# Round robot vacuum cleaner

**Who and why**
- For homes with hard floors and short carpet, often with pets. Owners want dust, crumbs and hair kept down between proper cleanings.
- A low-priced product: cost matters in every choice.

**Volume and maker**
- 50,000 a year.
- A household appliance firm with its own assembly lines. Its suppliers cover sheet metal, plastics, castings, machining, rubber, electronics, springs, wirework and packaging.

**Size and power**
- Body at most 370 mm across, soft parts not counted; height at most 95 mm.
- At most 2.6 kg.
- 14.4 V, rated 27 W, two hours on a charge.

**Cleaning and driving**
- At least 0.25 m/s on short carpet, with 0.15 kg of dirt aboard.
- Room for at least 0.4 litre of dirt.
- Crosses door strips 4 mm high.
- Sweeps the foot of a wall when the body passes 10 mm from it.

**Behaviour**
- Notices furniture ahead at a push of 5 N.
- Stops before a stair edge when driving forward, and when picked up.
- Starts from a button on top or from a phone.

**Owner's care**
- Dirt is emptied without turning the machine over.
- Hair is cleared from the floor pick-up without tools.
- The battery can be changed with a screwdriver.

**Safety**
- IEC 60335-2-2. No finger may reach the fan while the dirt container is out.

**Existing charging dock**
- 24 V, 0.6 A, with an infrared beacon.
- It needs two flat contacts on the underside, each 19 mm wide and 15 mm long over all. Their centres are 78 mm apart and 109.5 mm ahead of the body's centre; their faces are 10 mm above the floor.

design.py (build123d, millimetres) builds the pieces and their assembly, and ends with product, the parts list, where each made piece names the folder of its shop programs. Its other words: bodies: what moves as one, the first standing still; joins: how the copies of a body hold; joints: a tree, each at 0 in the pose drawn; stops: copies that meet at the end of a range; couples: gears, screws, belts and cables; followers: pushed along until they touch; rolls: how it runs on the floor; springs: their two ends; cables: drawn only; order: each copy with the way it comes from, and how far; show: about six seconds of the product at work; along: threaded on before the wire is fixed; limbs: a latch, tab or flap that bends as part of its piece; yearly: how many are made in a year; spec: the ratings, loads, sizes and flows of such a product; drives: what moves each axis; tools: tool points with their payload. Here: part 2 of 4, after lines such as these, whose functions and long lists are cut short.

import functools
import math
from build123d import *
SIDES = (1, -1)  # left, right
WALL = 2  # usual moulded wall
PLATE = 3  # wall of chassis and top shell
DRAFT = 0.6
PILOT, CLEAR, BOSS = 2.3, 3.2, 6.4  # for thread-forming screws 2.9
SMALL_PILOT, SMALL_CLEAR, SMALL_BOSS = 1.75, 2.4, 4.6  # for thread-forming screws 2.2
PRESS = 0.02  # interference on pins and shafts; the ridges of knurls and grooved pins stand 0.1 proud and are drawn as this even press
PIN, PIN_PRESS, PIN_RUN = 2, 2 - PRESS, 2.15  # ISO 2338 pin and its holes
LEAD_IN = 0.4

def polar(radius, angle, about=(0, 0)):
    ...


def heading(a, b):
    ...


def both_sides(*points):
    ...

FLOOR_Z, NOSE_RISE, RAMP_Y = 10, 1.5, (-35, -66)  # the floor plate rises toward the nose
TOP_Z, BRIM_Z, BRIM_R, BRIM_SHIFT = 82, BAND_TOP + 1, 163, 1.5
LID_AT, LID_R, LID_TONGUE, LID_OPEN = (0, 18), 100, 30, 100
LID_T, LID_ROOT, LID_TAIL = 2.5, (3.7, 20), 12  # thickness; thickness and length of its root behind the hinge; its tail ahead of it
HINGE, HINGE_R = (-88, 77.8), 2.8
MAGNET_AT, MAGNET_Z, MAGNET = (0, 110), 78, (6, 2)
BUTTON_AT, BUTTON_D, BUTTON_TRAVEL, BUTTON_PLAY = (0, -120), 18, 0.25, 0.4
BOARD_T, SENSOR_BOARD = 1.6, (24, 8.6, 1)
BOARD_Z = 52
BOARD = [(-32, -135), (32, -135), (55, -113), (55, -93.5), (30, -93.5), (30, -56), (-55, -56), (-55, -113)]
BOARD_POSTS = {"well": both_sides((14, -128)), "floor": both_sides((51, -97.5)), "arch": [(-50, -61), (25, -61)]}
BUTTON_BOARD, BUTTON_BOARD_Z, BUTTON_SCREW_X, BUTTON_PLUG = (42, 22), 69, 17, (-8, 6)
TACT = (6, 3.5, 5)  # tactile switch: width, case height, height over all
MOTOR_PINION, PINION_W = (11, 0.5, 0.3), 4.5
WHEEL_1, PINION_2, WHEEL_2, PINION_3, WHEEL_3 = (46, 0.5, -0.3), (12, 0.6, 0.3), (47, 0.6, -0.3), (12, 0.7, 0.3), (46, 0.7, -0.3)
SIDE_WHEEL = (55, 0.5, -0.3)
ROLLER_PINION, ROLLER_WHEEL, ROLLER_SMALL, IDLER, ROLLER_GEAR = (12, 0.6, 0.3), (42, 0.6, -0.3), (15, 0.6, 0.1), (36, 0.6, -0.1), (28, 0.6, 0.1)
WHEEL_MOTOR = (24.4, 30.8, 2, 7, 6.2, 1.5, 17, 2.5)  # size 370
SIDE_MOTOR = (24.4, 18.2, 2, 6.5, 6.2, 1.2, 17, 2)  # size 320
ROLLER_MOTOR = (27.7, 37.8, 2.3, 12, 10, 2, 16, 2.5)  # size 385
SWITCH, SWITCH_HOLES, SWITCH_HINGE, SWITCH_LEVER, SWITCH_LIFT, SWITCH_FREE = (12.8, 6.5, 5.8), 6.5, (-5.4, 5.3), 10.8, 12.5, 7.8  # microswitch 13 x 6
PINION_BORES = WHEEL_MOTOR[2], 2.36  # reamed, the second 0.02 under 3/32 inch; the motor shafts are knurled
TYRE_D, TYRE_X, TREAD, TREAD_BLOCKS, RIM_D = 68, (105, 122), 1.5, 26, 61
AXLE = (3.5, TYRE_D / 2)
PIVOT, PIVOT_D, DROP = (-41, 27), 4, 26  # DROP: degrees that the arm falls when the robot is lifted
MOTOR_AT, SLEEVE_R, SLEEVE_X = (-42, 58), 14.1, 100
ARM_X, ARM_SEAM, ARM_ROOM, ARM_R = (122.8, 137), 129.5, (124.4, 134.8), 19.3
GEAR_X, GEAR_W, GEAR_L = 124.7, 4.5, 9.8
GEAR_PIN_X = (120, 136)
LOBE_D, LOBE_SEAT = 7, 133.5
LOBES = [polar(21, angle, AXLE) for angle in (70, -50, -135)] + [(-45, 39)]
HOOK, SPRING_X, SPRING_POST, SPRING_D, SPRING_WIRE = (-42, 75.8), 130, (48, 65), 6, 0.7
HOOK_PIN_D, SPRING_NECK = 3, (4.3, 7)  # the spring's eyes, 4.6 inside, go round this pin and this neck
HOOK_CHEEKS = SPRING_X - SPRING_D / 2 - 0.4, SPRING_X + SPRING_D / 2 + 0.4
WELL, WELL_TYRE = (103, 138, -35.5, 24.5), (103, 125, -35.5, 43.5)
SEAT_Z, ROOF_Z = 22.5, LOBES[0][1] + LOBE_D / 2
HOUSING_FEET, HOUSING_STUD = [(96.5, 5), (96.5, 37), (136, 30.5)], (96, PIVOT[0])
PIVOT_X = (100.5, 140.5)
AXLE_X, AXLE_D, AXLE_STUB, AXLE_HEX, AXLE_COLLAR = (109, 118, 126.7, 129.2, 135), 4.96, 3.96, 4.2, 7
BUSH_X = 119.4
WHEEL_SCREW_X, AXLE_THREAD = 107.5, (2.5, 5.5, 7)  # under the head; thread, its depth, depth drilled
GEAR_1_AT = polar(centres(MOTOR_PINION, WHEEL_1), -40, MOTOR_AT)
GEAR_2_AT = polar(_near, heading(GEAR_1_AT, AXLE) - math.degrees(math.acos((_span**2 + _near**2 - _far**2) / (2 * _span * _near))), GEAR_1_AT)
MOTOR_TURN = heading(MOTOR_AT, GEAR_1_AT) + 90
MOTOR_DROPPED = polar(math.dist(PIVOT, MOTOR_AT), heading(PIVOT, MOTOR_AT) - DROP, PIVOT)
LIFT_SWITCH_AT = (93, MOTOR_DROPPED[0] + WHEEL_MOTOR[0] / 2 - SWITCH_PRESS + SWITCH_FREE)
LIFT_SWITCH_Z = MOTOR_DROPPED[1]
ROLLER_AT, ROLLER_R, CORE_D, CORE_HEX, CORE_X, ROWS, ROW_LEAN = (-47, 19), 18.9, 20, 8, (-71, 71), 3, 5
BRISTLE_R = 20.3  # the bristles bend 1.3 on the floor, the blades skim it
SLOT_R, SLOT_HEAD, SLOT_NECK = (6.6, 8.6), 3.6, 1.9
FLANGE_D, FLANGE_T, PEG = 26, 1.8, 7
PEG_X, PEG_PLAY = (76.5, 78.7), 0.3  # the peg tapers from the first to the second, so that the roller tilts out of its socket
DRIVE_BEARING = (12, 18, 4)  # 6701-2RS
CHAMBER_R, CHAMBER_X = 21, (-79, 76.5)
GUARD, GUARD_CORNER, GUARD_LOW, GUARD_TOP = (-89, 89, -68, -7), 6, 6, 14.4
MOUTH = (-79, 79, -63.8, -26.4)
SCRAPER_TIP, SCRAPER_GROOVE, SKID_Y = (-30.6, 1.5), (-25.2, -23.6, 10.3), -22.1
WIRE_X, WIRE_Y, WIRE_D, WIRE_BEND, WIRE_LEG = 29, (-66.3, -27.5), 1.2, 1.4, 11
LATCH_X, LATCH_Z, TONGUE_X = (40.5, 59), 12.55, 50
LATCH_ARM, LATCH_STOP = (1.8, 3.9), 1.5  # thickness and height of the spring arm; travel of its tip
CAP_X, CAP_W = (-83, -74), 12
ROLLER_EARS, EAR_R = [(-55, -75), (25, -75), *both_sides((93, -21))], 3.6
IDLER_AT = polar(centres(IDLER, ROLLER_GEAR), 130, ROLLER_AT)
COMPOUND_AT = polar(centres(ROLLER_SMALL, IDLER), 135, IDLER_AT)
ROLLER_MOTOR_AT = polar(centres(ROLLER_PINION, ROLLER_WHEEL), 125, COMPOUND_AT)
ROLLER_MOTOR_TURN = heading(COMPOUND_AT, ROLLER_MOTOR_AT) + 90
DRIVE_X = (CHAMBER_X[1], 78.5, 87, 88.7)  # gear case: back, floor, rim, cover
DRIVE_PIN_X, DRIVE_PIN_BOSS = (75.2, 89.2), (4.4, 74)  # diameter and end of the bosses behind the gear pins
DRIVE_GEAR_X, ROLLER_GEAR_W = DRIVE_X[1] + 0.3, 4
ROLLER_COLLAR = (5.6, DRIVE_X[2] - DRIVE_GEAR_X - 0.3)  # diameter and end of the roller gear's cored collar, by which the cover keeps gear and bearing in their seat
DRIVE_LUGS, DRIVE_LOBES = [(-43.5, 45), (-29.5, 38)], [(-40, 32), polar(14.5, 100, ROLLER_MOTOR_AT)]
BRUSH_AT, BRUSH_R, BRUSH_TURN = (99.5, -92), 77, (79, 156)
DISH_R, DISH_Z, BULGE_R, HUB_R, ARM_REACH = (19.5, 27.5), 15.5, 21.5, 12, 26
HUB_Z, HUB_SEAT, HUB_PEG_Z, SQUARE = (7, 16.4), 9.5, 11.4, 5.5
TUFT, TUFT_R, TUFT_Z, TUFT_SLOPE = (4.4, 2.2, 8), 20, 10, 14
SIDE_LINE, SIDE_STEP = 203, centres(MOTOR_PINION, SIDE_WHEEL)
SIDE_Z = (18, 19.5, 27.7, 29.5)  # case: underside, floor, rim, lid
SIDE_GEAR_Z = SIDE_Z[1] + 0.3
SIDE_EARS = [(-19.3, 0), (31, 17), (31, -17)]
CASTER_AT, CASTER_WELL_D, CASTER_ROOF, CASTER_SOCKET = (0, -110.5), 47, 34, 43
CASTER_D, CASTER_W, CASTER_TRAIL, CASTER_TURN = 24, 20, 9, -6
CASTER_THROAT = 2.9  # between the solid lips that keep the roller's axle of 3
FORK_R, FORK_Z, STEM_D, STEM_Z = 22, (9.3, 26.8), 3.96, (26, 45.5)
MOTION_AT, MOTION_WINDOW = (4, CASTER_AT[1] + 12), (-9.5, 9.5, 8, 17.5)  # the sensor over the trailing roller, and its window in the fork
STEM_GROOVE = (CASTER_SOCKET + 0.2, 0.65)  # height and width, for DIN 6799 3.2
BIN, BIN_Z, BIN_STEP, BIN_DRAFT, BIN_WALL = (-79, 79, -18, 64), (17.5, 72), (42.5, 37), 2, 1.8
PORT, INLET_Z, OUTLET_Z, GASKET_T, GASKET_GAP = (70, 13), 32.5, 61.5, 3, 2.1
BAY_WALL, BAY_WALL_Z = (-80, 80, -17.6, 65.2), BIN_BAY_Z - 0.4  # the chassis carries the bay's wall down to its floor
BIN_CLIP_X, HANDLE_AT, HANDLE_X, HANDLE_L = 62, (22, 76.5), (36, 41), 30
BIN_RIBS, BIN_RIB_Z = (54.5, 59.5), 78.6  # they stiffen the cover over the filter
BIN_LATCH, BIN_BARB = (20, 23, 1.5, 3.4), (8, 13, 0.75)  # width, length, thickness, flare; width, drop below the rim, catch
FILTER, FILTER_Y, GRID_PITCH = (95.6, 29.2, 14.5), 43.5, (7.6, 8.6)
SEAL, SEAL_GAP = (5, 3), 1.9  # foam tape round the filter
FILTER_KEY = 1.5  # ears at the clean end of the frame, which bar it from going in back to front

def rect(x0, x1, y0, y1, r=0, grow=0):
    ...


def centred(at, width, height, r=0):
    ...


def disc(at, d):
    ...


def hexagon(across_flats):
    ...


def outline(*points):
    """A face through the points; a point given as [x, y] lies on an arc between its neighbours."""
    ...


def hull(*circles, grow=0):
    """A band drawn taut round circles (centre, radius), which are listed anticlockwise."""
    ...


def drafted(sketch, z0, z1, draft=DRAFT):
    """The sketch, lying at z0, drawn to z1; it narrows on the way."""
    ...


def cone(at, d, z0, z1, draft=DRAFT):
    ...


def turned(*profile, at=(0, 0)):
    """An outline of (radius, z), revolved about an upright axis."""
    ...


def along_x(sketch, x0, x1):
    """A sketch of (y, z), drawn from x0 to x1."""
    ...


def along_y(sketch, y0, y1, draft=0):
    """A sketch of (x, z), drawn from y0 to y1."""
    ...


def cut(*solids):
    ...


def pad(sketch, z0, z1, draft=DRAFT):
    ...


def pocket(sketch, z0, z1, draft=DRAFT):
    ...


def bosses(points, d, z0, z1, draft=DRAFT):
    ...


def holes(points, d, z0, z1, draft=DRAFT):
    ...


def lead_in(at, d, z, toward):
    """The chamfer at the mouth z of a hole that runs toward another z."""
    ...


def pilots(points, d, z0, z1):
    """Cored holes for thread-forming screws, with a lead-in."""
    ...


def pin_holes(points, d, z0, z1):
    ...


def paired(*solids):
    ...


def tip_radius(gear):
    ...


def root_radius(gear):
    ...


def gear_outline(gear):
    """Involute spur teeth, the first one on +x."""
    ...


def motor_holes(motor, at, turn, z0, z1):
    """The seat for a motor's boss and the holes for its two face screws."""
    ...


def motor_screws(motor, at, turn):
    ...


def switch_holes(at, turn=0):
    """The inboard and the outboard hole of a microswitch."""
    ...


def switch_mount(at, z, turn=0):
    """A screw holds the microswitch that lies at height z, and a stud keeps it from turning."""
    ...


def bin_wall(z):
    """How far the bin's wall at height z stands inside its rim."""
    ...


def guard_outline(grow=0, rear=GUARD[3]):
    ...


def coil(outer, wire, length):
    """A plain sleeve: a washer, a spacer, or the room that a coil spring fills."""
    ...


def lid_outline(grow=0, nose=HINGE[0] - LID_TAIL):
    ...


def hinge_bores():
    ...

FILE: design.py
def make_lid():
    y, z = HINGE
    under, root = TOP_Z - LID_T, TOP_Z - LID_ROOT[0]
    with BuildPart() as lid:
        pad(lid_outline(), under, TOP_Z, 0)
        chamfer([edge for edge in lid.edges().group_by(Axis.Z)[-1] if edge.bounding_box().max.Y > LID_AT[1]], 0.6)
        pad(rect(-LID_TONGUE, LID_TONGUE, y - LID_TAIL, y + LID_ROOT[1]), under, root, 0)
        knuckle = outline((y - HINGE_R, root), (y - HINGE_R, z), [y, z - HINGE_R], (y + HINGE_R, z), (y + HINGE_R, root))
        add(paired(along_x(knuckle, LID_TONGUE - 10, LID_TONGUE)))
        cut(*hinge_bores())
        bosses([MAGNET_AT], MAGNET[0] + 3, under, MAGNET_Z + 0.2)
        holes([MAGNET_AT], MAGNET[0] + 0.1, MAGNET_Z, MAGNET_Z + MAGNET[1], 0)
    return lid.part


def make_button():
    r, under, foot = BUTTON_D / 2, TOP_Z - PLATE - BUTTON_PLAY, BUTTON_BOARD_Z + BOARD_T + TACT[2]
    with BuildPart() as button:
        add(turned((0, foot), (1.74, foot), (1.74, foot - 1), (2.7, foot - 1), (2.8, TOP_Z - 1.3), (r - 1.6, TOP_Z - 1.3), (r - 1.5, under - 1.3), (r + 2, under - 1.3), (r + 2, under), (r, under), (r - 0.05, TOP_Z - 0.2), (r - 0.6, TOP_Z + 0.4), (0, TOP_Z + 0.4)))
        holes([(0, 0)], 2.2, foot, TOP_Z - 1.3, 1)
    return button.part


# ======== boards

def make_main_board():
    with BuildPart() as board:
        pad(outline(*BOARD), 0, BOARD_T, 0)
        holes(sum(BOARD_POSTS.values(), []), 2.7, 0, BOARD_T, 0)
    return board.part


def make_button_board():
    with BuildPart() as board:
        pad(centred((0, 0), *BUTTON_BOARD), 0, BOARD_T, 0)
        holes(both_sides((BUTTON_SCREW_X, 0)), 2.7, 0, BOARD_T, 0)
    return board.part


def make_sensor_board():
    with BuildPart() as board:
        pad(centred((0, 0), *SENSOR_BOARD[:2]), 0, SENSOR_BOARD[2], 0)
    return board.part


# ======== gears

def spur(gear, width, hub):
    """A moulded wheel with an even web: it is cored from its face at z = 0."""
    pad(gear_outline(gear), 0, width, 0)
    cut(cone((0, 0), 2 * root_radius(gear) - 3, 0, width - 1.8, 3) - cone((0, 0), hub, width, -1, 1))


def gear_bore(length):
    pin_holes([(0, 0)], PIN_RUN, 0, length)
    cut(lead_in((0, 0), PIN_RUN, length, 0))


def compound_gear(wheel, pinion, width, length):
    with BuildPart() as gear:
        spur(wheel, width, 6.4)
        pad(gear_outline(pinion), width, length, 0)
        gear_bore(length)
    return gear.part


def pinion(gear, bore):
    with BuildPart() as brass:
        pad(gear_outline(gear), 0, PINION_W, 0)
        holes([(0, 0)], bore, 0, PINION_W, 0)
    return brass.part


def make_motor_pinion():
    return pinion(MOTOR_PINION, PINION_BORES[0])


def make_roller_pinion():
    return pinion(ROLLER_PINION, PINION_BORES[1])


def make_first_wheel_gear():
    return compound_gear(WHEEL_1, PINION_2, GEAR_W, GEAR_L)


def make_second_wheel_gear():
    return compound_gear(WHEEL_2, PINION_3, GEAR_W, GEAR_L)


def make_axle_gear():
    with BuildPart() as gear:
        spur(WHEEL_3, GEAR_W, 12)
        pocket(hexagon(AXLE_COLLAR + 0.04), 0, AXLE_X[3] - AXLE_X[2], 0)
        holes([(0, 0)], AXLE_D - 0.08, 0, GEAR_W, 0)
    return gear.part


def make_side_compound_gear():
    return compound_gear(SIDE_WHEEL, MOTOR_PINION, 2.8, SIDE_Z[2] - SIDE_GEAR_Z - 0.3)


def make_side_output_gear():
    """z = 0 is the wheel's upper face; +z points to the floor."""
    width = 4
    depth = lambda z: SIDE_GEAR_Z + width - z
    with BuildPart() as gear:
        spur(SIDE_WHEEL, width, 7)
        bosses([(0, 0)], 4.5, 0, depth(SIDE_Z[2] - 0.3))  # its shoulder bears on the lid
        bosses([(0, 0)], 3.2, 0, depth(SIDE_Z[3] - 0.2))
        bosses([(0, 0)], 8, width, depth(HUB_Z[1]))
        pad(centred((0, 0), SQUARE, SQUARE, 0.5), depth(HUB_Z[1]), depth(HUB_PEG_Z))
        pilots([(0, 0)], PILOT, depth(HUB_PEG_Z), 2)
    return gear.part


def make_roller_compound_gear():
    return compound_gear(ROLLER_WHEEL, ROLLER_SMALL, 3, DRIVE_X[2] - DRIVE_GEAR_X - 0.3)


def make_roller_idler():
    with BuildPart() as gear:
        spur(IDLER, 4, 6.4)
        bosses([(0, 0)], 4.1, 4, DRIVE_X[2] - DRIVE_GEAR_X - 0.3)
        gear_bore(DRIVE_X[2] - DRIVE_GEAR_X - 0.3)
    return gear.part


def make_roller_gear():
    """Its hub runs in a sealed ball bearing, and holds the socket for the roller's peg."""
    bore, _, width = DRIVE_BEARING
    shoulder = DRIVE_X[1] - DRIVE_GEAR_X
    mouth, floor = shoulder - width, PEG_X[1] + 0.3 - DRIVE_GEAR_X
    with BuildPart() as gear:
        pad(gear_outline(ROLLER_GEAR), 0, ROLLER_GEAR_W, 0)
        bosses([(0, 0)], bore + 1.4, 0, shoulder, 0)
        bosses([(0, 0)], bore + 2 * PRESS, shoulder, mouth, 0)
        chamfer(gear.edges().group_by(Axis.Z)[0], 0.3)
        bosses([(0, 0)], ROLLER_COLLAR[0], ROLLER_GEAR_W, ROLLER_COLLAR[1])
        bosses([(0, 0)], 4, ROLLER_GEAR_W, DRIVE_X[3] - DRIVE_GEAR_X - 0.2)
        socket = centred((0, 0), PEG + PEG_PLAY, PEG + PEG_PLAY, 0.5)
        pocket(socket, mouth, mouth + 2, 0)
        pocket(socket, mouth + 2, floor, 3)
        holes([(0, 0)], 2.2, floor, ROLLER_COLLAR[1] - WALL)
    return gear.part


# ======== wheel module; the arm is drawn in (y, z) and pulled along x

def arm_outline(grow=0):
    return hull((AXLE, ARM_R), (MOTOR_AT, SLEEVE_R + 0.2), (PIVOT, 5.5), grow=grow)


def hook_lug():
    return hull((HOOK, 2.8), ((HOOK[0], HOOK[1] - 5.5), 4))


def arm_half(face, floor, cheek):
    """A tray from the seam to its outer face, with screw lobes and a cheek for the spring's hook."""
    pad(arm_outline(), ARM_SEAM, face, 1)
    pad(hook_lug(), cheek, face, 1)
    add(drafted(hook_lug(), ARM_SEAM, cheek, 0) & drafted(arm_outline(), ARM_SEAM, cheek, -1))
    bosses(LOBES, LOBE_D, ARM_SEAM, face, 1)
    cut(arm_tray(floor))


def arm_tray(floor):
    flare = 2 * abs(floor - ARM_SEAM) * math.tan(math.radians(1))
    return drafted(arm_outline(-WALL), ARM_SEAM, floor, 1) - [cone(at, LOBE_D + flare, floor, ARM_SEAM, 1) for at in LOBES]


def arm_case_rooms():
    """What the mould's core forms below the seam: the tray, the space over the cheek, and the bores that open that way."""
    return [arm_tray(ARM_ROOM[0]), drafted(hook_lug(), HOOK_CHEEKS[0], ARM_SEAM, 0), *arm_case_bores()]


def arm_case_bores():
    return [cone(AXLE, 8.92, ARM_ROOM[0], BUSH_X, 0), cone(AXLE, 9.3, ARM_ROOM[0], BUSH_X + 2.8, 3),  # for a sintered bush 5 x 9 x 5
            cone(PIVOT, PIVOT_D + 0.65, ARM_SEAM, WELL[0] + 0.4, 0.55), *[cone(at, PIN_PRESS, ARM_ROOM[0], GEAR_PIN_X[0], 0) for at in (GEAR_1_AT, GEAR_2_AT)],
            lead_in(PIVOT, PIVOT_D + 0.6, ARM_SEAM, 0), *[lead_in(at, PIN_PRESS, ARM_ROOM[0], 0) for at in (GEAR_1_AT, GEAR_2_AT)],
            *[cone(at, SMALL_PILOT, ARM_SEAM, ARM_X[0]) for at in LOBES], *[cone(at, SMALL_PILOT + 0.6, ARM_SEAM, ARM_SEAM - 0.4, 45) for at in LOBES]]


def arm_cover_rooms():
    return [arm_tray(ARM_ROOM[1]), drafted(hook_lug(), ARM_SEAM, HOOK_CHEEKS[1], 0), *arm_cover_bores()]


def arm_cover_bores():
    return [cone(PIVOT, PIVOT_D + 0.3, ARM_SEAM, WELL[1] + 0.1 - LEAD_IN, 0.55), lead_in(AXLE, 7.93, ARM_SEAM, ARM_X[1]), *[cone(at, SMALL_CLEAR + 0.1, ARM_SEAM, LOBE_SEAT) for at in LOBES],
            cone(AXLE, 7.93, ARM_SEAM, ARM_SEAM + 4, 0), cone(AXLE, 4.8, ARM_SEAM + 4, AXLE_X[4] + 0.4)]  # for a sintered bush 4 x 8 x 4


def arm_case():
    inner, floor = ARM_X[0], ARM_ROOM[0]
    barrel = WELL[0] + 0.4
    with BuildPart() as case:
        arm_half(inner, floor, HOOK_CHEEKS[0])
        add(drafted(arm_outline(-1), ARM_SEAM, ARM_SEAM + 1, 3) - drafted(arm_outline(-WALL), ARM_SEAM, ARM_SEAM + 1, -3))  # lapped joint
        holes([*LOBES, PIVOT], 12, ARM_SEAM, ARM_SEAM + 1, -3)
        bosses([PIVOT], 8.6, floor - 0.5, ARM_SEAM)
        bosses([PIVOT], 9, inner, barrel)
        bosses([MOTOR_AT], 2 * SLEEVE_R, inner, SLEEVE_X)
        bosses([GEAR_1_AT, GEAR_2_AT], 5, inner, GEAR_PIN_X[0] - 1.2)  # the gear pins are shut in between blind holes
        holes([MOTOR_AT], WHEEL_MOTOR[0] + 0.7, SLEEVE_X, inner)
        bosses([AXLE], 13, inner, BUSH_X - 1)
        bosses([HOOK], HOOK_PIN_D, SPRING_X - 4, SPRING_X + SPRING_D / 2 + 0.3)
        cut(*arm_case_bores())
        holes([AXLE], 6, BUSH_X, BUSH_X - 1, 0)
        motor_holes(WHEEL_MOTOR, MOTOR_AT, MOTOR_TURN, floor, inner)
    return case.part


def arm_cover():
    outer, floor = ARM_X[1], ARM_ROOM[1]
    with BuildPart() as cover:
        arm_half(outer, floor, HOOK_CHEEKS[1])
        cut(drafted(arm_outline(-0.9), ARM_SEAM, ARM_SEAM + 1.1, 3) - [cone(at, 11.4, ARM_SEAM, ARM_SEAM + 1.1, -3) for at in (*LOBES, PIVOT)])
        bosses([PIVOT], 8.6, floor + 0.5, ARM_SEAM)
        bosses([PIVOT], 8, outer, WELL[1] + 0.1)
        bosses([AXLE], 11, floor + 0.5, ARM_SEAM)
        cut(*arm_cover_bores())
        cut(lead_in(PIVOT, PIVOT_D + 0.15, WELL[1] + 0.1, 0))
        pin_holes([GEAR_1_AT, GEAR_2_AT], PIN + 0.05, floor, GEAR_PIN_X[1] + 0.15)
        holes(LOBES, 4.7, outer, LOBE_SEAT)
    return cover.part


def make_left_arm_case():
    return arm_case()


def make_right_arm_case():
    with BuildPart() as case:
        add(arm_case().mirror(Plane.XY))
    return case.part


def make_left_arm_cover():
    return arm_cover()


def make_right_arm_cover():
    with BuildPart() as cover:
        add(arm_cover().mirror(Plane.XY))
    return cover.part


def axle_profile():
    """The round that encloses the axle, with a lead-in at each end and on the collar."""
    tip, shank, collar, stub, end = (x - AXLE_X[0] for x in AXLE_X)
    small, large = AXLE_HEX / math.sqrt(3), AXLE_COLLAR / math.sqrt(3)
    return [(0, tip), (small - 0.5, tip), (small, tip + 0.5), (small, shank), (AXLE_D / 2, shank), (AXLE_D / 2, collar), (large - 0.7, collar), (large, collar + 0.7), (large, stub),
            (AXLE_STUB / 2, stub), (AXLE_STUB / 2, end - LEAD_IN), (AXLE_STUB / 2 - LEAD_IN, end), (0, end)]


def axle_blank():
    tip, shank, collar, stub, _ = (x - AXLE_X[0] for x in AXLE_X)
    with BuildPart() as axle:
        add(turned(*axle_profile()))
        for size, z0, z1 in ((AXLE_HEX, tip, shank), (AXLE_COLLAR, collar, stub)):
            cut(cone((0, 0), 2 * size, z0, z1, 0) - drafted(hexagon(size - 0.002), z0, z1, 0))
    return axle.part


def make_wheel_axle():
    thread, tapped, drilled = AXLE_THREAD
    with BuildPart() as axle:
        add(axle_blank())
        holes([(0, 0)], thread, 0, tapped, 0)
        holes([(0, 0)], thread - 0.45, tapped, drilled, 0)
    return axle.part


def hub_recess():
    middle = sum(TYRE_X) / 2
    return cone((0, 0), 5.6, TYRE_X[0] - middle, WHEEL_SCREW_X - middle)


def hub_socket():
    """Its taper just closes on the hexagon at the bottom."""
    seat, end = (x - sum(TYRE_X) / 2 for x in AXLE_X[:2])
    return [drafted(hexagon(AXLE_HEX + 0.14), end, seat, 0.55), drafted(hexagon(AXLE_HEX + 0.14 + 2 * LEAD_IN), end, end - LEAD_IN, 45)]


def make_wheel_hub():
    """z = 0 is the middle of the tyre, +z points to the gear case. A hexagon drives it, and a screw draws it onto the axle's end."""
    half, r = (TYRE_X[1] - TYRE_X[0]) / 2 - 0.3, RIM_D / 2
    seat, end = (x - sum(TYRE_X) / 2 for x in AXLE_X[:2])
    with BuildPart() as hub:
        add(turned((0, -half), (r - 0.1, -half), (r + 0.1, 0), (r - 0.1, half), (r - WALL, half), (r - WALL - 0.3, WALL - half), (4.7, WALL - half), (4.5, end), (0, end)))
        add([Rot(0, 0, 60 * k) * drafted(rect(4, r - 1.5, -0.7, 0.7), 1 - half, 2) for k in range(6)])
        cut(*hub_socket(), hub_recess())
        holes([(0, 0)], AXLE_THREAD[0] + 0.2, -half, seat, 0)
    return hub.part


def make_tyre():
    half, r, base = (TYRE_X[1] - TYRE_X[0]) / 2, TYRE_D / 2, TYRE_D / 2 - TREAD
    bore = RIM_D / 2 - 0.6  # stretched onto the hub
    arrow = outline((-2.6, -2.7), (2.2, -2.7), (3.8, 0), (2.2, 2.7), (-2.6, 2.7), (-1.2, 0))
    shoulders = [outline((-1.2, way * 3.5), (4.4, way * 3.5), (2.2, way * half), (-3.4, way * half)) for way in SIDES]
    with BuildPart() as tyre:
        bosses([(0, 0)], 2 * base, -half, half, 0)
        blocks = [Plane.YZ * drafted(block, base - 0.6, r + 0.2, 0) for block in (arrow, *shoulders)]
        add([Rot(0, 0, 360 * k / TREAD_BLOCKS) * block for k in range(TREAD_BLOCKS) for block in blocks])
        add(turned((bore - 0.2, -half), (r - 1, -half), (r, 1.2 - half), (r, half - 1.2), (r - 1, half), (bore - 0.2, half), (bore, 0)), mode=Mode.INTERSECT)
    return tyre.part


def hood(grow):
    """Side view of the wheel hood."""
    r, rear = TYRE_D / 2 + 3 + grow, WELL_TYRE[3] + grow
    return along_x(outline((-70, 0), (rear + 5, 0), (rear + 5, AXLE[1]), polar(r, 25, AXLE), list(polar(r, 60, AXLE)), polar(r, 90, AXLE), (-70, AXLE[1] + r)), 80, 150)


def housing_bodies(grow):
    """The wheel housing's outside (grow = WALL), or the rooms in it (grow = 0)."""
    front, foot = (PIVOT[0] - 6 if grow else -65), SEAT_Z - (0 if grow else 0.5)
    x, y = LIFT_SWITCH_AT
    return [drafted(rect(WELL[0] - grow, WELL_TYRE[1] - 0.6 + grow, front, WELL_TYRE[3] + grow), foot, TOP_Z) & hood(grow),
            drafted(rect(WELL[0] - grow, WELL[1] + 0.5 + grow, front, WELL[3] + grow), foot, ROOF_Z + grow),
            drafted(rect(x - 5 - grow, WELL[0] + 1, y - 2 - grow, y + 4 + grow), foot, LIFT_SWITCH_Z - SWITCH[2] / 2 - WALL + grow),
            drafted(rect(TYRE_X[1] - 2 - grow, SPRING_X + 0.5 + grow, WELL[3] - 3, SPRING_POST[0] + grow), foot, ROOF_Z - 5 + grow),  # this box carries the spring's post
            cone((SPRING_X, SPRING_POST[0]), 7 + 1.8 * grow, foot, SPRING_POST[1] - SPRING_NECK[1] - WALL + grow)]


def pivot_bore():
    return along_x(disc(PIVOT, PIVOT_D - 2 * PRESS), PIVOT_X[0], WELL[1] + 6) + Plane.YZ * cone(PIVOT, PIVOT_D + 2.4, WELL[1] + 3.3, WELL[1] + 2, 45)


def wheel_housing():
    post = (SPRING_X, SPRING_POST[0])
    stop = MOTOR_DROPPED[0] + SLEEVE_R - 0.22  # the motor's sleeve falls against this edge
    ear, switch_z = PIVOT[1] + 6, LIFT_SWITCH_Z - SWITCH[2] / 2
    with BuildPart() as housing:
        add(housing_bodies(WALL))
        add([drafted(hull((foot, 3.6), ((113, foot[1]), 3.6)), SEAT_Z, SEAT_Z + WALL, 0) for foot in HOUSING_FEET])
        pad(rect(WELL[0] - 6.4, WELL[0], PIVOT[0] - 6, HOUSING_FEET[0][1]), SEAT_Z, SEAT_Z + WALL, 0)  # stiffens the pivot's ear
        pad(hull((HOUSING_STUD, 3.4), ((WELL[0], PIVOT[0]), 3.4)), SEAT_Z, SEAT_Z + WALL, 0)
        bosses([post], SPRING_NECK[0], SPRING_POST[1] - SPRING_NECK[1] - 0.5, SPRING_POST[1])
        cut(*housing_bodies(0))
        cut(along_x(outline((-70, ear), (PIVOT[0], ear), (stop - 0.3, ear + 11), (stop + 0.1, MOTOR_DROPPED[1] + 6), (AXLE[0], TOP_Z - 6), (AXLE[0], TOP_Z), (-70, TOP_Z)), WELL[0] - 2.2, WELL[0] + 2))
        cut(along_x(outline((-70, ear), (-25, ear), (AXLE[0] + 1, ROOF_Z - 1), (AXLE[0] + 2, TOP_Z), (-70, TOP_Z)), WELL[0] + 2, 150))
        pad(rect(PIVOT_X[0] - 1.6, WELL[0] - 1, PIVOT[0] - 4, PIVOT[0] + 4), SEAT_Z, ear)  # closes the pivot's inner hole
        cut(pivot_bore())
        holes([*HOUSING_FEET, HOUSING_STUD], CLEAR, SEAT_Z, SEAT_Z + WALL, 0)
        pilots([post], SMALL_PILOT, SPRING_POST[1], SPRING_POST[1] - SPRING_NECK[1])
        bosses(switch_holes(LIFT_SWITCH_AT)[:1], 4.4, switch_z - 1, switch_z - 6)
        switch_mount(LIFT_SWITCH_AT, switch_z)
    return housing.part


def make_left_wheel_housing():
    return wheel_housing()


def make_right_wheel_housing():
    with BuildPart() as housing:
        add(wheel_housing().mirror(Plane.YZ))
    return housing.part


SPRING_EYE = SPRING_POST[0], SPRING_POST[1] - 3.7
SPRING_LINE = heading(HOOK, SPRING_EYE)
SPRING_ENDS = polar(HOOK_PIN_D / 2, SPRING_LINE, HOOK), polar(-SPRING_NECK[0] / 2 - 0.45, SPRING_LINE, SPRING_EYE)  # the eyes that go round pin and neck are not drawn


def make_wheel_spring():
    """6 N at ride height, 1.4 N dropped: the body's 9 N a wheel hold the arm on its upper stop."""
    return coil(SPRING_D, SPRING_WIRE, math.dist(*SPRING_ENDS))


# ======== roller; its pieces are drawn about z

def slot_section(play=0):
    head, neck, r0, r1 = SLOT_HEAD / 2 - play, SLOT_NECK / 2 - play, SLOT_R[0] + play, SLOT_R[1] - play
    return outline((r0, -head), (r1, -head), (r1, -neck), (CORE_D / 2 + 0.2, -neck), (CORE_D / 2 + 0.2, neck), (r1, neck), (r1, head), (r0, head))


def core_section():
    with BuildSketch() as section:
        Circle(CORE_D / 2)
        add(hexagon(CORE_HEX).rotate(Axis.Z, 30), mode=Mode.SUBTRACT)
        with PolarLocations(0, 2 * ROWS):
            add(slot_section(), mode=Mode.SUBTRACT)
    return section.face()


def make_roller_core():
    with BuildPart() as core:
        pad(core_section(), *CORE_X, 0)
    return core.part


def row_tip(z):
    """Blades and bristle rows lean in a shallow V; at the floor its point lies to the rear."""
    lean = ROW_LEAN * (1 - 4 * abs(z - sum(CORE_X) / 2) / (CORE_X[1] - CORE_X[0]))
    return math.sqrt(ROLLER_R**2 - ROW_LEAN**2), lean


def blade_stations():
    return CORE_X[0] + 0.2, sum(CORE_X) / 2, CORE_X[1] - 0.2

def make_roller_blade():
    root = CORE_D / 2 + 0.2
    with BuildPart() as blade:
        pad(slot_section(-0.02), *blade_stations()[::2], 0)
        for z in blade_stations():
            r, lean = row_tip(z)
            with BuildSketch(Plane.XY.offset(z)):
                add(outline((root, -0.75), (r, lean - 0.5), (r, lean + 0.5), (root, 0.75)))
        loft(ruled=True)
        cut(*[drafted(rect(12.6, 25, -9, 9), way * WIRE_X - 1.4, way * WIRE_X + 1.4, 0) for way in SIDES])  # pass the guard's wires
    return blade.part


def make_bristle_row():
    root = CORE_D / 2 - 0.4
    with BuildPart() as row:
        pad(slot_section(-0.02), *blade_stations()[::2], 0)
        tufts = []
        for k in range(-19, 20):
            z = k * WIRE_X / 8
            if abs(k) != 8:
                lean = row_tip(z)[1]
                way = Vector(math.sqrt(BRISTLE_R**2 - lean**2) - root, lean, 0)
                tufts.append(Plane((root, 0, z), x_dir=(0, 0, 1), z_dir=way) * drafted(hexagon(2.8), way.length - 0.3, 0, 5))
        add(tufts)
    return row.part


def roller_end():
    """A flange with a hexagon that is pressed into the core, which lies below z = 0."""
    bosses([(0, 0)], FLANGE_D, 0, FLANGE_T, 0)
    pad(hexagon(CORE_HEX + 0.08).rotate(Axis.Z, 30), 0, -7, 0.55)


def make_roller_drive_end():
    with BuildPart() as end:
        roller_end()
        crown, tip = (x - CORE_X[1] for x in PEG_X)
        pad(centred((0, 0), PEG, PEG, 1), FLANGE_T, crown, 0)
        pad(centred((0, 0), PEG, PEG, 1), crown, tip, 15)
        holes([(0, 0)], 4.4, -7, 0)
        holes([(0, 0)], 3.6, 0, crown + 0.8)
    return end.part


def make_roller_idle_end():
    with BuildPart() as end:
        roller_end()
        bosses([(0, 0)], 6, FLANGE_T, CORE_X[0] - CAP_X[1] - 0.2)
        holes([(0, 0)], 3 - PRESS, 3, -5, 0)
    return end.part


def make_bearing_cap():
    length = CAP_X[1] - CAP_X[0]
    with BuildPart() as cap:
        pad(centred((0, 0), CAP_W, CAP_W, 2), 0, length)
        holes([(0, 0)], 5.94, 0, 4, 0)  # sintered bush 3 x 6 x 4
        holes([(0, 0)], 5, 4, length - 1.5)
        holes([polar(5.6, angle) for angle in (45, 135, 225, 315)], 2.4, 0, length - 1.5)
    return cap.part


def guard_side(lift=0):
    """Side view of the guard's underside, or of the floor inside it."""
    front, rear = GUARD[2:]
    return along_x(outline((front - 1, FLOOR_Z + 2.2 + lift), (front + 1.6, GUARD_LOW + 1 + lift), (front + 3.6, GUARD_LOW + lift), (SKID_Y, GUARD_LOW + lift), (rear + 0.5, FLOOR_Z + 0.1 + lift), (rear + 0.5, 30), (front - 1, 30)), -100, 100)


def corner_bevels(lift=0):
    """The side brushes' tufts pass under the guard's front corners."""
    return paired(turned((0, 0), (41, 0), (41, GUARD_LOW + lift), (27, GUARD_LOW + 3.8 + lift), (0, GUARD_LOW + 3.8 + lift), at=BRUSH_AT))


def rear_nubs():
    return paired(drafted(rect(WIRE_X - 2.2, WIRE_X + 2.2, WIRE_Y[1] - 1.7, MOUTH[3] + 1), GUARD_LOW - 1, WIRE_LEG + 1.5))


def guard_room():
    walls = [drafted(rect(-90, 90, MOUTH[3], MOUTH[3] + 1.6), GUARD_LOW, GUARD_TOP + 2), drafted(rect(-90, 90, MOUTH[3] + 1, SKID_Y), GUARD_LOW, SCRAPER_GROOVE[2] + 1.5)]
    nubs = [drafted(centred((way * WIRE_X, WIRE_Y[0]), 5, 6), GUARD_LOW, GUARD_TOP + 2) for way in SIDES]
    with BuildPart() as room:
        pad(guard_outline(-WALL), GUARD_TOP + 1, GUARD_LOW)
        add(guard_side(WALL), mode=Mode.INTERSECT)
        cut(*walls, *nubs, *rear_nubs(), *corner_bevels(1.7))
        for half, low in ((CORE_X[1] + 0.5, GUARD_LOW + 1), (MOUTH[1], FLOOR_Z + 0.5)):  # room for the bristles, and beyond them for the gear case
            add(along_x(disc(ROLLER_AT, 2 * BRISTLE_R + 0.8), -90, 90) & drafted(rect(-half, half, -70, -24), GUARD_TOP + 1, low))
        pad(rect(MOUTH[1] - 1, GUARD[1] + 1, ROLLER_AT[0] - 7, ROLLER_AT[0] + 7), GUARD_TOP + 1, GUARD_LOW + 1.5)  # room for the gear case
        pad(rect(GUARD[1] - 4, GUARD[1] + 1, ROLLER_AT[0] - 14, ROLLER_AT[0] + 13), GUARD_TOP + 1, GUARD_LOW + 3)
    return room.part


def latch_windows():
    return paired(drafted(rect(*LATCH_X, GUARD[3] - 11, GUARD[3] + 1), GUARD_LOW, GUARD_TOP, 1))


def make_roller_guard():
    front, rear = GUARD[2:]
    (x0, x1), (thick, height) = LATCH_X, LATCH_ARM
    with BuildPart() as guard:
        pad(guard_outline(), GUARD_TOP, GUARD_LOW)
        add(guard_side(), mode=Mode.INTERSECT)
        add([drafted(rect(way * WIRE_X - 2.5, way * WIRE_X + 2.5, front + 0.2, MOUTH[2]), FLOOR_Z + 2, GUARD_LOW, 4) for way in SIDES])
        cut(*corner_bevels())
        cut(guard_room())
        cut(drafted(rect(*MOUTH), GUARD_LOW, GUARD_LOW + 4.5, 0) - rear_nubs())
        pocket(rect(MOUTH[0] - 1.1, MOUTH[1] + 1.1, *SCRAPER_GROOVE[:2]), GUARD_LOW, SCRAPER_GROOVE[2])
        cut(*paired(along_x(outline((MOUTH[3], 5), (MOUTH[3], GUARD_LOW + 0.4), (SKID_Y, GUARD_LOW + 0.4), (rear + 0.5, FLOOR_Z + 0.5), (rear + 0.5, 5)), MOUTH[1] + 2, MOUTH[1] + 3)))  # lines along the skids
        cut(*latch_windows())
        # Each latch is a moulded spring arm with its knob, hook and stop
        add(paired(drafted(rect(x0 + 1, x1 + 0.5, rear - 0.1 - thick, rear - 0.1), GUARD_TOP - 0.1 - height, GUARD_TOP - 0.1, 0),
                   drafted(rect(x0 + 3.5, x0 + 7, rear - 7.5, rear - 0.6, 0.8), LATCH_Z, GUARD_TOP - 5.4, 1),
                   along_x(outline((rear - 0.5, LATCH_Z), (rear + 1.15, LATCH_Z), (rear + 1.15, LATCH_Z + 0.3), (rear - 0.1, GUARD_TOP - 0.3), (rear - 0.5, GUARD_TOP - 0.3)), x0 + 1.5, x0 + 4.5),
                   drafted(rect(x0 - 1, x0 + 2.4, rear - thick - LATCH_STOP - 2.5, rear - 0.1 - thick - LATCH_STOP), LATCH_Z, GUARD_TOP - 4.4, 0),
                   along_x(outline((front + 1, GUARD_TOP - 1.55), (front - 2.2, GUARD_TOP - 1.55), (front - 2.2, GUARD_TOP - 0.6), (front - 1.6, GUARD_TOP), (front + 1, GUARD_TOP)), TONGUE_X - 5, TONGUE_X + 5),
                   drafted(rect(TONGUE_X - 8, TONGUE_X + 8, front - 0.25, front + 1), GUARD_TOP - 1.55, GUARD_TOP, 0)))  # its shoulders keep the hooks engaged
        pad(centred((CAP_X[0] + 1.8, ROLLER_AT[0]), 2, CAP_W - 3), GUARD_LOW + 1, ROLLER_AT[1] - CAP_W / 2)  # carries the bearing cap
        pad(centred((CAP_X[0] - 1.2, ROLLER_AT[0]), 2, CAP_W - 4), GUARD_LOW + 1, ROLLER_AT[1] - 1)  # and backs it
        holes([(way * WIRE_X, y) for way in SIDES for y in WIRE_Y], WIRE_D + 0.05, GUARD_LOW - 0.1, WIRE_LEG, 0)
    return guard.part


WIRE_Z = GUARD_LOW - 0.9


def make_guard_wire():
    with BuildPart() as wire:
        with BuildLine(Plane.YZ):
            FilletPolyline((WIRE_Y[0], WIRE_LEG), (WIRE_Y[0], WIRE_Z), (WIRE_Y[1], WIRE_Z), (WIRE_Y[1], WIRE_LEG), radius=WIRE_BEND)
        with BuildSketch(Plane.XY.offset(WIRE_LEG)):
            with Locations((0, WIRE_Y[0])):
                Circle(WIRE_D / 2)
        sweep()
    return wire.part


# Its ramp runs on into the rear wall of the roller's chamber; its tongue is pressed into the guard's groove, and its thin lip folds back at a rug's edge.
_front, _back = SCRAPER_GROOVE[0] - 0.1, SCRAPER_GROOVE[1] + 0.1
SCRAPER = [(MOUTH[3], GUARD_LOW), SCRAPER_TIP, (SCRAPER_TIP[0] + 0.6, SCRAPER_TIP[1] - 0.5), (_front, GUARD_LOW - 0.7), (_back, GUARD_LOW - 0.3),
           (_back, SCRAPER_GROOVE[2] - 0.6), (_back - 0.4, SCRAPER_GROOVE[2] - 0.1), (_front + 0.4, SCRAPER_GROOVE[2] - 0.1), (_front, SCRAPER_GROOVE[2] - 0.6), (_front, GUARD_LOW)]


def make_scraper():
    with BuildPart() as scraper:
        add(along_x(outline(*SCRAPER), MOUTH[0] - 1, MOUTH[1] + 1))
    return scraper.part


def chamber(grow=0):
    """The half pipe over the roller, with the box for the bearing cap."""
    y, z = ROLLER_AT
    pipe = along_x(disc(ROLLER_AT, 2 * (CHAMBER_R + grow)), -100, 100) & drafted(rect(CHAMBER_X[0] - grow, 95, -90, 0), z - (0 if grow else 0.5), z + 30)
    if not grow:  # breaks the sharp edge under the snout
        pipe += drafted(rect(1 - PORT[0] / 2, PORT[0] / 2 - 1, y, y + CHAMBER_R - 0.7), z, INLET_Z - PORT[1] / 2 + 0.5)
    return [pipe, drafted(rect(CAP_X[0] - 5.5 - grow, CHAMBER_X[0] + 1, y - CAP_W / 2 - 0.2 - grow, y + CAP_W / 2 + 0.2 + grow), z - (0 if grow else 0.5), z + CAP_W / 2 + 0.1 + grow)]


def port_face(z, way):
    """The plane on which a duct ends: parallel to the bin's front (way = -1) or rear wall, with z pointing out of the bin."""
    y = (BIN[2] if way < 0 else BIN[3]) - way * bin_wall(z)
    tilt = math.radians(BIN_DRAFT)
    return Plane((0, y, z), x_dir=(1, 0, 0), z_dir=(0, way * math.cos(tilt), -math.sin(tilt)))


def beyond_port(z, way):
    return port_face(z, way) * drafted(centred((0, 0), PORT[0] + 8, PORT[1] + 6), GASKET_GAP, -8, 0)


def snout_bore():
    return along_y(centred((0, INLET_Z), *PORT, 1), BIN[2] + 2, ROLLER_AT[0] + 2)


def drive_lug_bores():
    """Two pilot holes, and room for the boss behind the idler's pin."""
    d, end = DRIVE_PIN_BOSS
    return [*[Plane.YZ * cone(at, SMALL_PILOT, CHAMBER_X[1], CHAMBER_X[1] - 6) for at in DRIVE_LUGS], Plane.YZ * cone(IDLER_AT, d + 0.4, CHAMBER_X[1], end - 0.3)]


def make_roller_housing():
    y, z = ROLLER_AT
    end, rear = CHAMBER_X[1], y + CHAMBER_R + WALL
    with BuildPart() as housing:
        add(chamber(WALL))
        pad(rect(-GUARD[1] - 2.3, CHAMBER_X[0] + 2, y - CHAMBER_R + 5, rear), z, z + WALL, 0)
        pad(outline((-GUARD[1] - 2.3, y - CHAMBER_R + 5), (-GUARD[1] + 5, y - CHAMBER_R - 2.3), (CHAMBER_X[0] + 2, y - CHAMBER_R - 2.3), (CHAMBER_X[0] + 2, y - CHAMBER_R + 5)), z, z + WALL, 0)
        add([drafted(rect(end - 8, end + 2, v - 2.6, v + 3.1), z + 5, w + 2.6) for v, w in DRIVE_LUGS])
        add([drafted(rect(x0, x1, rear - 3.2, rear - 1.2), z + 1, BAY_WALL_Z) for x0, x1 in ((CHAMBER_X[0], -PORT[0] / 2 - 4.5), (PORT[0] / 2 + 4.5, end + 2))])  # front wall of the bin's bay
        pocket(rect(end, 110, -90, 0), z - 1, z + 40, 0)
        add([drafted(hull((ear, EAR_R), ((ear[0], y - CHAMBER_R), EAR_R)), z, z + WALL, 0) for ear in ROLLER_EARS[:2]])
        add([drafted(hull((ear, 3), ((math.copysign(60, ear[0]), ear[1]), 3), grow=-0.1), z, z + WALL, 0) for ear in ROLLER_EARS[2:]])
        add(paired(drafted(rect(60, end, rear - 1.5, rear + 3), z, z + WALL, 0)))
        add(along_y(centred((0, INLET_Z), PORT[0] + 2 * WALL + 0.5, PORT[1] + 2 * WALL + 0.5, 3), y + 1, BIN[2] + 2, DRAFT))
        cut(beyond_port(INLET_Z, -1))
        bosses(BOARD_POSTS["arch"], SMALL_BOSS + 0.4, z + 12, BOARD_Z)
        cut(*chamber())
        cut(snout_bore())
        cut(*drive_lug_bores())
        bosses(ROLLER_EARS, 5.6, z + WALL, z + PLATE, 0)
        holes(ROLLER_EARS, CLEAR, z, z + PLATE, 0)
        pilots(BOARD_POSTS["arch"], SMALL_PILOT, BOARD_Z, BOARD_Z - 11)
    return housing.part


def drive_outline(grow=0):
    return hull((ROLLER_AT, 11.2), (COMPOUND_AT, 16.7), (ROLLER_MOTOR_AT, 12.9), (COMPOUND_AT, 16.7), grow=grow)


def bearing_seat():
    _, outside, width = DRIVE_BEARING
    floor = DRIVE_X[1]
    return [cone(ROLLER_AT, outside - 2 * PRESS, floor, floor - width, 0), lead_in(ROLLER_AT, outside - 2 * PRESS, floor, 0)]


def make_roller_gear_case():  # drawn in (y, z)
    back, floor, rim, _ = DRIVE_X
    y, z = ROLLER_AT
    r = CHAMBER_R + WALL - 0.2
    with BuildPart() as case:
        pad(outline((y + r, z + 0.2), [y, z + r], (y - r, z + 0.2), (y - 18, z + 0.2), (y - 18, z - 5), (y - 13, z - 11), (y + 13, z - 11), (y + 17, z - 5), (y + 17, z + 0.2)), back, floor, 0)
        add([drafted(hull((lug, 3.2), (ROLLER_AT, 6)), back, floor, 0) for lug in DRIVE_LUGS])
        pad(drive_outline(), back, rim)
        pocket(drive_outline(-1.8), rim, floor)
        bosses(DRIVE_LOBES, SMALL_BOSS + 0.6, back, rim)
        bosses([ROLLER_AT], DRIVE_BEARING[1] + 3.6, back, floor - DRIVE_BEARING[2] - 1)
        bosses([IDLER_AT, COMPOUND_AT], DRIVE_PIN_BOSS[0], back, DRIVE_PIN_BOSS[1])
        cut(*bearing_seat())
        holes([ROLLER_AT], DRIVE_BEARING[1] - 2, back - 4, back, 0)  # the lip touches the outer ring only
        pin_holes([IDLER_AT, COMPOUND_AT], PIN_PRESS, floor, DRIVE_PIN_X[0])
        holes(DRIVE_LUGS, SMALL_CLEAR, back, floor, 0)
        motor_holes(ROLLER_MOTOR, ROLLER_MOTOR_AT, ROLLER_MOTOR_TURN, back, floor)
        holes(motor_screws(ROLLER_MOTOR, ROLLER_MOTOR_AT, ROLLER_MOTOR_TURN), 5.2, floor, floor - 0.5, 0)
        pilots(DRIVE_LOBES, SMALL_PILOT, rim, floor)
    return case.part


def make_roller_gear_cover():  # drawn in (y, z)
    rim, top = DRIVE_X[2:]
    with BuildPart() as cover:
        pad(drive_outline(-0.1), rim, top, 0)
        bosses(DRIVE_LOBES, SMALL_BOSS + 0.6, rim, top, 0)
        holes([ROLLER_AT], 4.2, rim, top, 0)
        bosses([IDLER_AT, COMPOUND_AT, ROLLER_MOTOR_AT], 5.4, top, DRIVE_PIN_X[1] + 1.2)  # the gear pins are shut in between blind holes
        pin_holes([IDLER_AT, COMPOUND_AT], PIN + 0.05, rim, DRIVE_PIN_X[1] + 0.15)
        holes([ROLLER_MOTOR_AT], 3, rim, DRIVE_PIN_X[1] + 0.15, 0)
        holes(DRIVE_LOBES, SMALL_CLEAR, rim, top, 0)
    return cover.part


# ======== side brushes

def side_outline(grow=0):
    wheel, middle = tip_radius(SIDE_WHEEL) + 2.2, (SIDE_STEP, 0)
    return hull(((0, 0), wheel + 0.01), (middle, wheel), ((2 * SIDE_STEP, 0), 13.5), (middle, wheel), grow=grow)


def side_ears(z0, z1):
    add([drafted(hull((ear, 3.1), ((min(max(ear[0], 0), 28), 0), 5)), z0, z1, 0) for ear in SIDE_EARS])
    holes(SIDE_EARS, SMALL_CLEAR, z0, z1, 0)


def make_side_gear_case():
    under, floor, rim, _ = SIDE_Z
    with BuildPart() as case:
        pad(side_outline(), rim, under)
        side_ears(rim - WALL, rim)
        pocket(side_outline(-1.6), rim, floor)
        holes([(0, 0)], 8.15, under, floor, 0)
        holes([(SIDE_STEP, 0)], PIN_PRESS, under, floor, 0)
    return case.part


def make_side_gear_lid():
    rim, top = SIDE_Z[2:]
    with BuildPart() as lid:
        pad(side_outline(), rim, top, 0)
        side_ears(rim, top)
        holes([(0, 0)], 3.3, rim, top, 0)
        bosses([(SIDE_STEP, 0)], 5, top, top + 1.8)  # the gear pin is shut in between this and the chassis
        pin_holes([(SIDE_STEP, 0)], PIN + 0.05, rim, top + 0.65)
        motor_holes(SIDE_MOTOR, (2 * SIDE_STEP, 0), 90, rim, top)
    return lid.part


HUB_ARM_TOP = [(HUB_R + 0.3, 14.3), (19, 12.3), (ARM_REACH, 10.5)]


def tuft_places():
    return [Rot(0, 0, 120 * k) * Location((TUFT_R, 0, TUFT_Z), (0, TUFT_SLOPE, 0)) for k in range(3)]


def tuft_root():
    return along_x(centred((0, 0), *TUFT[:2], 0.2), 0, TUFT[2])


def hub_room():
    top = HUB_Z[1]
    return [turned((4.9, 11), [8.4, 12.4], (HUB_R - 1.6, 14.8), (HUB_R - 1.5, top + 1), (4.7, top + 1)), drafted(centred((0, 0), SQUARE + 0.15, SQUARE + 0.15, 0.4), top + 0.1, HUB_PEG_Z)]


def make_brush_hub():
    low, top = HUB_Z
    arms = turned((8, 14.3), *HUB_ARM_TOP, (ARM_REACH, 6.7), (17.6, 8.6), (8, 11.5))  # they clear a sill of 6.4
    with BuildPart() as hub:
        add(turned((0, low), (5.2, low), (5.8, low + 1.6), [10, 10.8], (HUB_R, 14.3), (HUB_R, top), (0, top)))
        add([arms & Rot(0, 0, 120 * k) * drafted(rect(5, ARM_REACH + 2, -3.2, 3.2), 15, 3, 1) for k in range(3)])
        beak = turned((6, 14.3), *HUB_ARM_TOP[:2], (19, 10.8), (6, 8.8))  # sweeps hair off the arms
        add(beak & Rot(0, 0, 60 + 120) * drafted(outline((5, -4.5), (17.6, -1.7), (17.6, 1.7), (5, 4.5)), 15, 6, 3))
        cut(*hub_room())
        holes([(0, 0)], 6.6, low, HUB_SEAT, 3)
        holes([(0, 0)], CLEAR, HUB_SEAT, HUB_PEG_Z, 0)
        cut(*[place * tuft_root() for place in tuft_places()])
    return hub.part


def make_bristle_tuft():
    # Free, the hairs are straight; they are drawn with one knee, as the floor bends them
    start, slope = TUFT[2] - 0.5, math.radians(TUFT_SLOPE)
    knee = (TUFT_Z - 1.5) / math.sin(slope)
    flat = BRUSH_R - TUFT_R - knee * math.cos(slope)
    with BuildPart() as tuft:
        add(tuft_root())
        hairs = []
        for row in (-1, 0, 1):
            for k in range(6):
                y, z, run = 0.72 * (k - 2.5), 0.7 * row, flat - (k + row) % 3
                spread = 0.9 + 0.25 * row
                stations = [(start, y, z), (knee, y * (1 + 0.55 * spread), z), (knee + run * math.cos(slope), y * (1 + spread), z + run * math.sin(slope) - 0.4)]
                hairs.append(Solid.make_loft([Plane(at, x_dir=(0, 1, 0), z_dir=(1, 0, 0)) * hexagon(0.54).outer_wire() for at in stations], ruled=True))
        add(hairs)
    return tuft.part


# ======== caster

def fork_bowl(grow=0):
    top = FORK_Z[1] + (1 if grow < 0 else 0)
    return turned((0, FORK_Z[0] + 1 - grow), (5, FORK_Z[0] + 1 - grow), [16.5 + 0.7 * grow, 15.5 - 0.7 * grow], (FORK_R + grow, top), (0, top))


def roller_pocket(grow=0):
    return drafted(rect(-CASTER_W / 2 - 0.5, CASTER_W / 2 + 0.5, CASTER_TRAIL - CASTER_D / 2 - 0.8, 30, 0, grow), FORK_Z[0] - 1, CASTER_D + 0.8 + grow)


def fork_room():
    cheeks = drafted(rect(-15.4, 15.4, 0, 16, 2.5, -1.6), FORK_Z[1] + 1, CASTER_D / 2 + 3.2, 1)
    return (fork_bowl(-1.8) + cheeks) - roller_pocket(1.7)


def make_caster_fork():
    y, z, lip = CASTER_TRAIL, CASTER_D / 2, CASTER_THROAT / 2
    with BuildPart() as fork:
        add(fork_bowl())
        pad(rect(-15.4, 15.4, 0, 16, 4), FORK_Z[1], FORK_Z[0], 1)
        add([fork_bowl(0.7) & drafted(rect(x - 0.8, x + 0.8, -19, -3), FORK_Z[1], FORK_Z[0], 1) for x in (-7.5, 0, 7.5)])
        cut(fork_room())
        cut(roller_pocket())
        pocket(rect(*MOTION_WINDOW, 2), CASTER_D, FORK_Z[1])
        bosses([(0, 0)], 8.2, CASTER_D + 1, CASTER_ROOF)
        holes([(0, 0)], STEM_D - 0.08, CASTER_ROOF, STEM_Z[0], 0)
        cut(along_x(outline((y - 1.7, FORK_Z[0] - 0.1), (y + 1.7, FORK_Z[0] - 0.1), (y + lip, z - 1.2), (y + 1.52, z - 0.3), [y, z + 1.5], (y - 1.52, z - 0.3), (y - lip, z - 1.2)), -14.2, 14.2))  # the axle snaps in
    return fork.part


def make_caster_roller():  # the white fields that the motion sensor counts are a second colour, left off
    half, r = CASTER_W / 2, CASTER_D / 2
    with BuildPart() as roller:
        add(turned((1.72, -half), (r - 2.6, -half), [r, 0], (r - 2.6, half), (1.72, half), (1.6, 0)))
        cut(*[turned((3.4, way * half), (r - 3.9, way * half), (r - 4.1, way), (3.6, way)) for way in SIDES])
    return roller.part


def make_caster_stem():  # knurled where it stands in the fork
    r, length, groove = STEM_D / 2, STEM_Z[1] - STEM_Z[0], STEM_GROOVE[0] - STEM_Z[0]
    with BuildPart() as stem:
        add(turned((0, 0), (r - 0.3, 0), (r, 0.3), (r, groove), (1.6, groove), (1.6, groove + STEM_GROOVE[1]), (r, groove + STEM_GROOVE[1]), (r, length - 0.3), (r - 0.3, length), (0, length)))
    return stem.part


# ======== bin and filters

def bin_body(inset=0):
    y, z = BIN_STEP
    step = drafted(rect(-90, 90, y - inset, 90), BIN_Z[0] - 1, z + inset, BIN_DRAFT)
    return drafted(rect(*BIN, 8 - inset, -inset), BIN_Z[1], BIN_Z[0] + inset, BIN_DRAFT) - step


def bin_windows(way):
    """In front the inlet and the recess for the cover's latch; behind, the outlet and two windows for its hooks."""
    z = INLET_Z if way < 0 else OUTLET_Z
    port = port_face(z, way).origin.Y
    width, drop, catch = BIN_BARB
    hooks = [along_y(centred((side * BIN_CLIP_X, BIN_Z[1] - 4), 11, 2), port + 30, port - 3.6) for side in SIDES]
    recess = along_y(rect(-width / 2 - 1, width / 2 + 1, BIN_Z[1] - drop - 3.5, BIN_Z[1] - drop + 0.05), port - 30, BIN[2] + bin_wall(BIN_Z[1] - drop) + catch + 0.15)
    return [along_y(centred((0, z), *PORT, 1), port + way * 30, port - way * 3.6), *([recess] if way < 0 else hooks)]


def make_bin():
    floor, half = BIN_STEP[1] + BIN_WALL, FILTER[0] / 2 + SEAL_GAP
    rear, lip, key = FILTER_Y + FILTER[2] + 0.2, FILTER[0] / 2 - 2.5, FILTER[0] / 2 + 0.2
    with BuildPart() as box:
        add(bin_body())
        cut(bin_body(BIN_WALL))
        cheek = outline((lip, FILTER_Y - 1.9), (half + 1.9, FILTER_Y - 1.9), (half + 1.9, BIN[3] - 0.9), (half, BIN[3] - 0.9), (half, rear + 1.7), (lip, rear + 1.7), (lip, rear), (half, rear), (half, FILTER_Y + 2),
                        (key, FILTER_Y + 2), (key, FILTER_Y - 0.2), (lip, FILTER_Y - 0.2))
        add(paired(drafted(cheek, floor - 0.5, BIN_Z[1], 0.55) & bin_body(0.4)))  # the filter slides down between these
        cut(*bin_windows(-1), *bin_windows(1))
    return box.part


def handle_bores(d):
    return paired(along_x(disc(HANDLE_AT, d), HANDLE_X[0] - 1, HANDLE_X[1] + 5))


def clip_notches():
    """Cores from above, which form the upper faces of the two hooks and of the latch's barb."""
    width, drop, catch = BIN_BARB
    return [*[drafted(centred((side * BIN_CLIP_X, BIN[3]), 11, 2 * BIN_WALL + 0.5), BIN_Z[1] + 3, BIN_Z[1] - 3.05) for side in SIDES],
            drafted(rect(-width / 2, width / 2, BIN[2] - 0.35, BIN[2] + bin_wall(BIN_Z[1] - drop) + catch), BIN_Z[1] - drop, BIN_Z[1] + 3, -DRAFT)]


def latch_tab(beyond=False):
    """The cover's latch, which flares out for a fingertip; or the room ahead of it."""
    width, length, thick, flare = BIN_LATCH
    rim, face, knee = BIN_Z[1], BIN[2] - 0.2, BIN_Z[1] - length + 6
    front = [(face - thick, rim), (face - thick - 0.2, knee), (face - thick - flare, rim - length + 1.2)]
    back = [(face - 9, rim - length + 1.2), (face - 9, rim)] if beyond else [(face - thick - flare, rim - length), (face - flare + 0.4, rim - length), (face - 0.2, knee - 0.6), (face, rim)]
    return along_x(outline(*front, *back), -width, width) & drafted(rect(-width / 2, width / 2, face - 12, face + 3), rim, rim - length - 1)


def make_bin_cover():
    rim, top = BIN_Z[1], BIN_Z[1] + BIN_WALL
    y, z = HANDLE_AT
    inset = BIN_WALL + 0.15
    with BuildPart() as cover:
        pad(rect(*BIN, 6, -inset), rim, rim - 5.5, BIN_DRAFT)
        pocket(rect(*BIN, 4.5, -inset - 1.6), rim - 5.5, rim)
        pocket(rect(-FILTER[0] / 2 - 5, FILTER[0] / 2 + 5, FILTER_Y, BIN[3]), rim - 6, rim - 3.8)  # behind the filter the lip is shallower, over the outlet
        cut(*paired(drafted(rect(FILTER[0] / 2 + SEAL_GAP - 0.1, FILTER[0] / 2 + SEAL_GAP + 2, FILTER_Y, BIN[3]), rim - 6, rim)))  # and passes the cheeks
        pad(rect(*BIN, 8), rim, top, 0)
        add([drafted(centred((0, y), 2 * BIN_CLIP_X + 12, 1.6), top, BIN_RIB_Z) for y in BIN_RIBS])
        hook = outline(*[(BIN[3] - depth, rim - drop) for depth, drop in ((2.6, 3.05), (1.35, 3.05), (1.35, 3.5), (2.3, 4.9), (2.6, 4.9))])
        add(paired(along_x(hook, BIN_CLIP_X - 4.5, BIN_CLIP_X + 4.5)))
        (width, _, thick, _), (barb, drop, catch), face = BIN_LATCH, BIN_BARB, BIN[2] - 0.2  # a finger lifts this latch, and the cover tilts off its hooks
        pad(rect(-width / 2, width / 2, face - thick, face + 1), rim, top, 0)
        add(latch_tab())
        tip = BIN[2] + bin_wall(rim - drop) + catch
        add(along_x(outline((face - 0.4, rim - drop), (tip, rim - drop), (tip, rim - drop - 0.5), (face - 0.4, rim - drop - 3.8)), -barb / 2, barb / 2))
        cut(*clip_notches())
        lug = along_x(outline((y - 3.2, top - 0.2), (y + 3.2, top - 0.2), (y + 2.6, z + 0.4), [y, z + 2.6], (y - 2.6, z + 0.4)), 0, 60)
        add(paired(lug & drafted(rect(HANDLE_X[1] + 0.2, HANDLE_X[1] + 4, y - 5, y + 5), top - 0.2, z + 3)))
        bosses([(0, y + way * (HANDLE_L - 2.5)) for way in SIDES], 3, top, z - 1.5)
        cut(*handle_bores(PIN_RUN))
    return cover.part


def make_bin_handle():
    (y, z), (inner, outer) = HANDLE_AT, HANDLE_X
    with BuildPart() as handle:
        with BuildSketch(Plane.XY.offset(z - 1.5)):
            add(rect(-outer, outer, y - HANDLE_L, y + HANDLE_L, 14))
            add(rect(-outer, outer, y - HANDLE_L, y + HANDLE_L, 9, inner - outer), mode=Mode.SUBTRACT)
            add(rect(-outer, outer, y, y + HANDLE_L), mode=Mode.SUBTRACT)
        extrude(amount=3)
        add(paired(along_x(disc(HANDLE_AT, 5), inner, outer)))
        cut(*handle_bores(PIN_PRESS))
    return handle.part


def make_filter_frame():
    width, height, depth = FILTER
    with BuildPart() as frame:
        pad(centred((0, 0), width, height, 1.5), depth, 0)
        pad(centred((0, 0), width + 2 * FILTER_KEY, height - 6), depth, depth - 1.5, 0)
        pocket(centred((0, 0), width - 3, height - 3, 0.5), depth, 1.4)
        with BuildSketch():
            with GridLocations(*GRID_PITCH, 12, 3):
                Rectangle(6.2, 7.2)
        extrude(amount=1.4, mode=Mode.SUBTRACT)
    return frame.part


def make_filter_seal():
    width, height = FILTER[:2]
    with BuildPart() as tape:
        pad(centred((0, 0), width + 2 * SEAL[1], height + 2 * SEAL[1], 1.5 + SEAL[1]), 0, SEAL[0], 0)
        pocket(centred((0, 0), width - 0.1, height - 0.1, 1.5), 0, SEAL[0], 0)
    return tape.part


def make_filter_foam():
    with BuildPart() as foam:
        pad(centred((0, 0), FILTER[0] - 3.2, FILTER[1] - 3.2, 0.8), 0, 3, 0)
    return foam.part
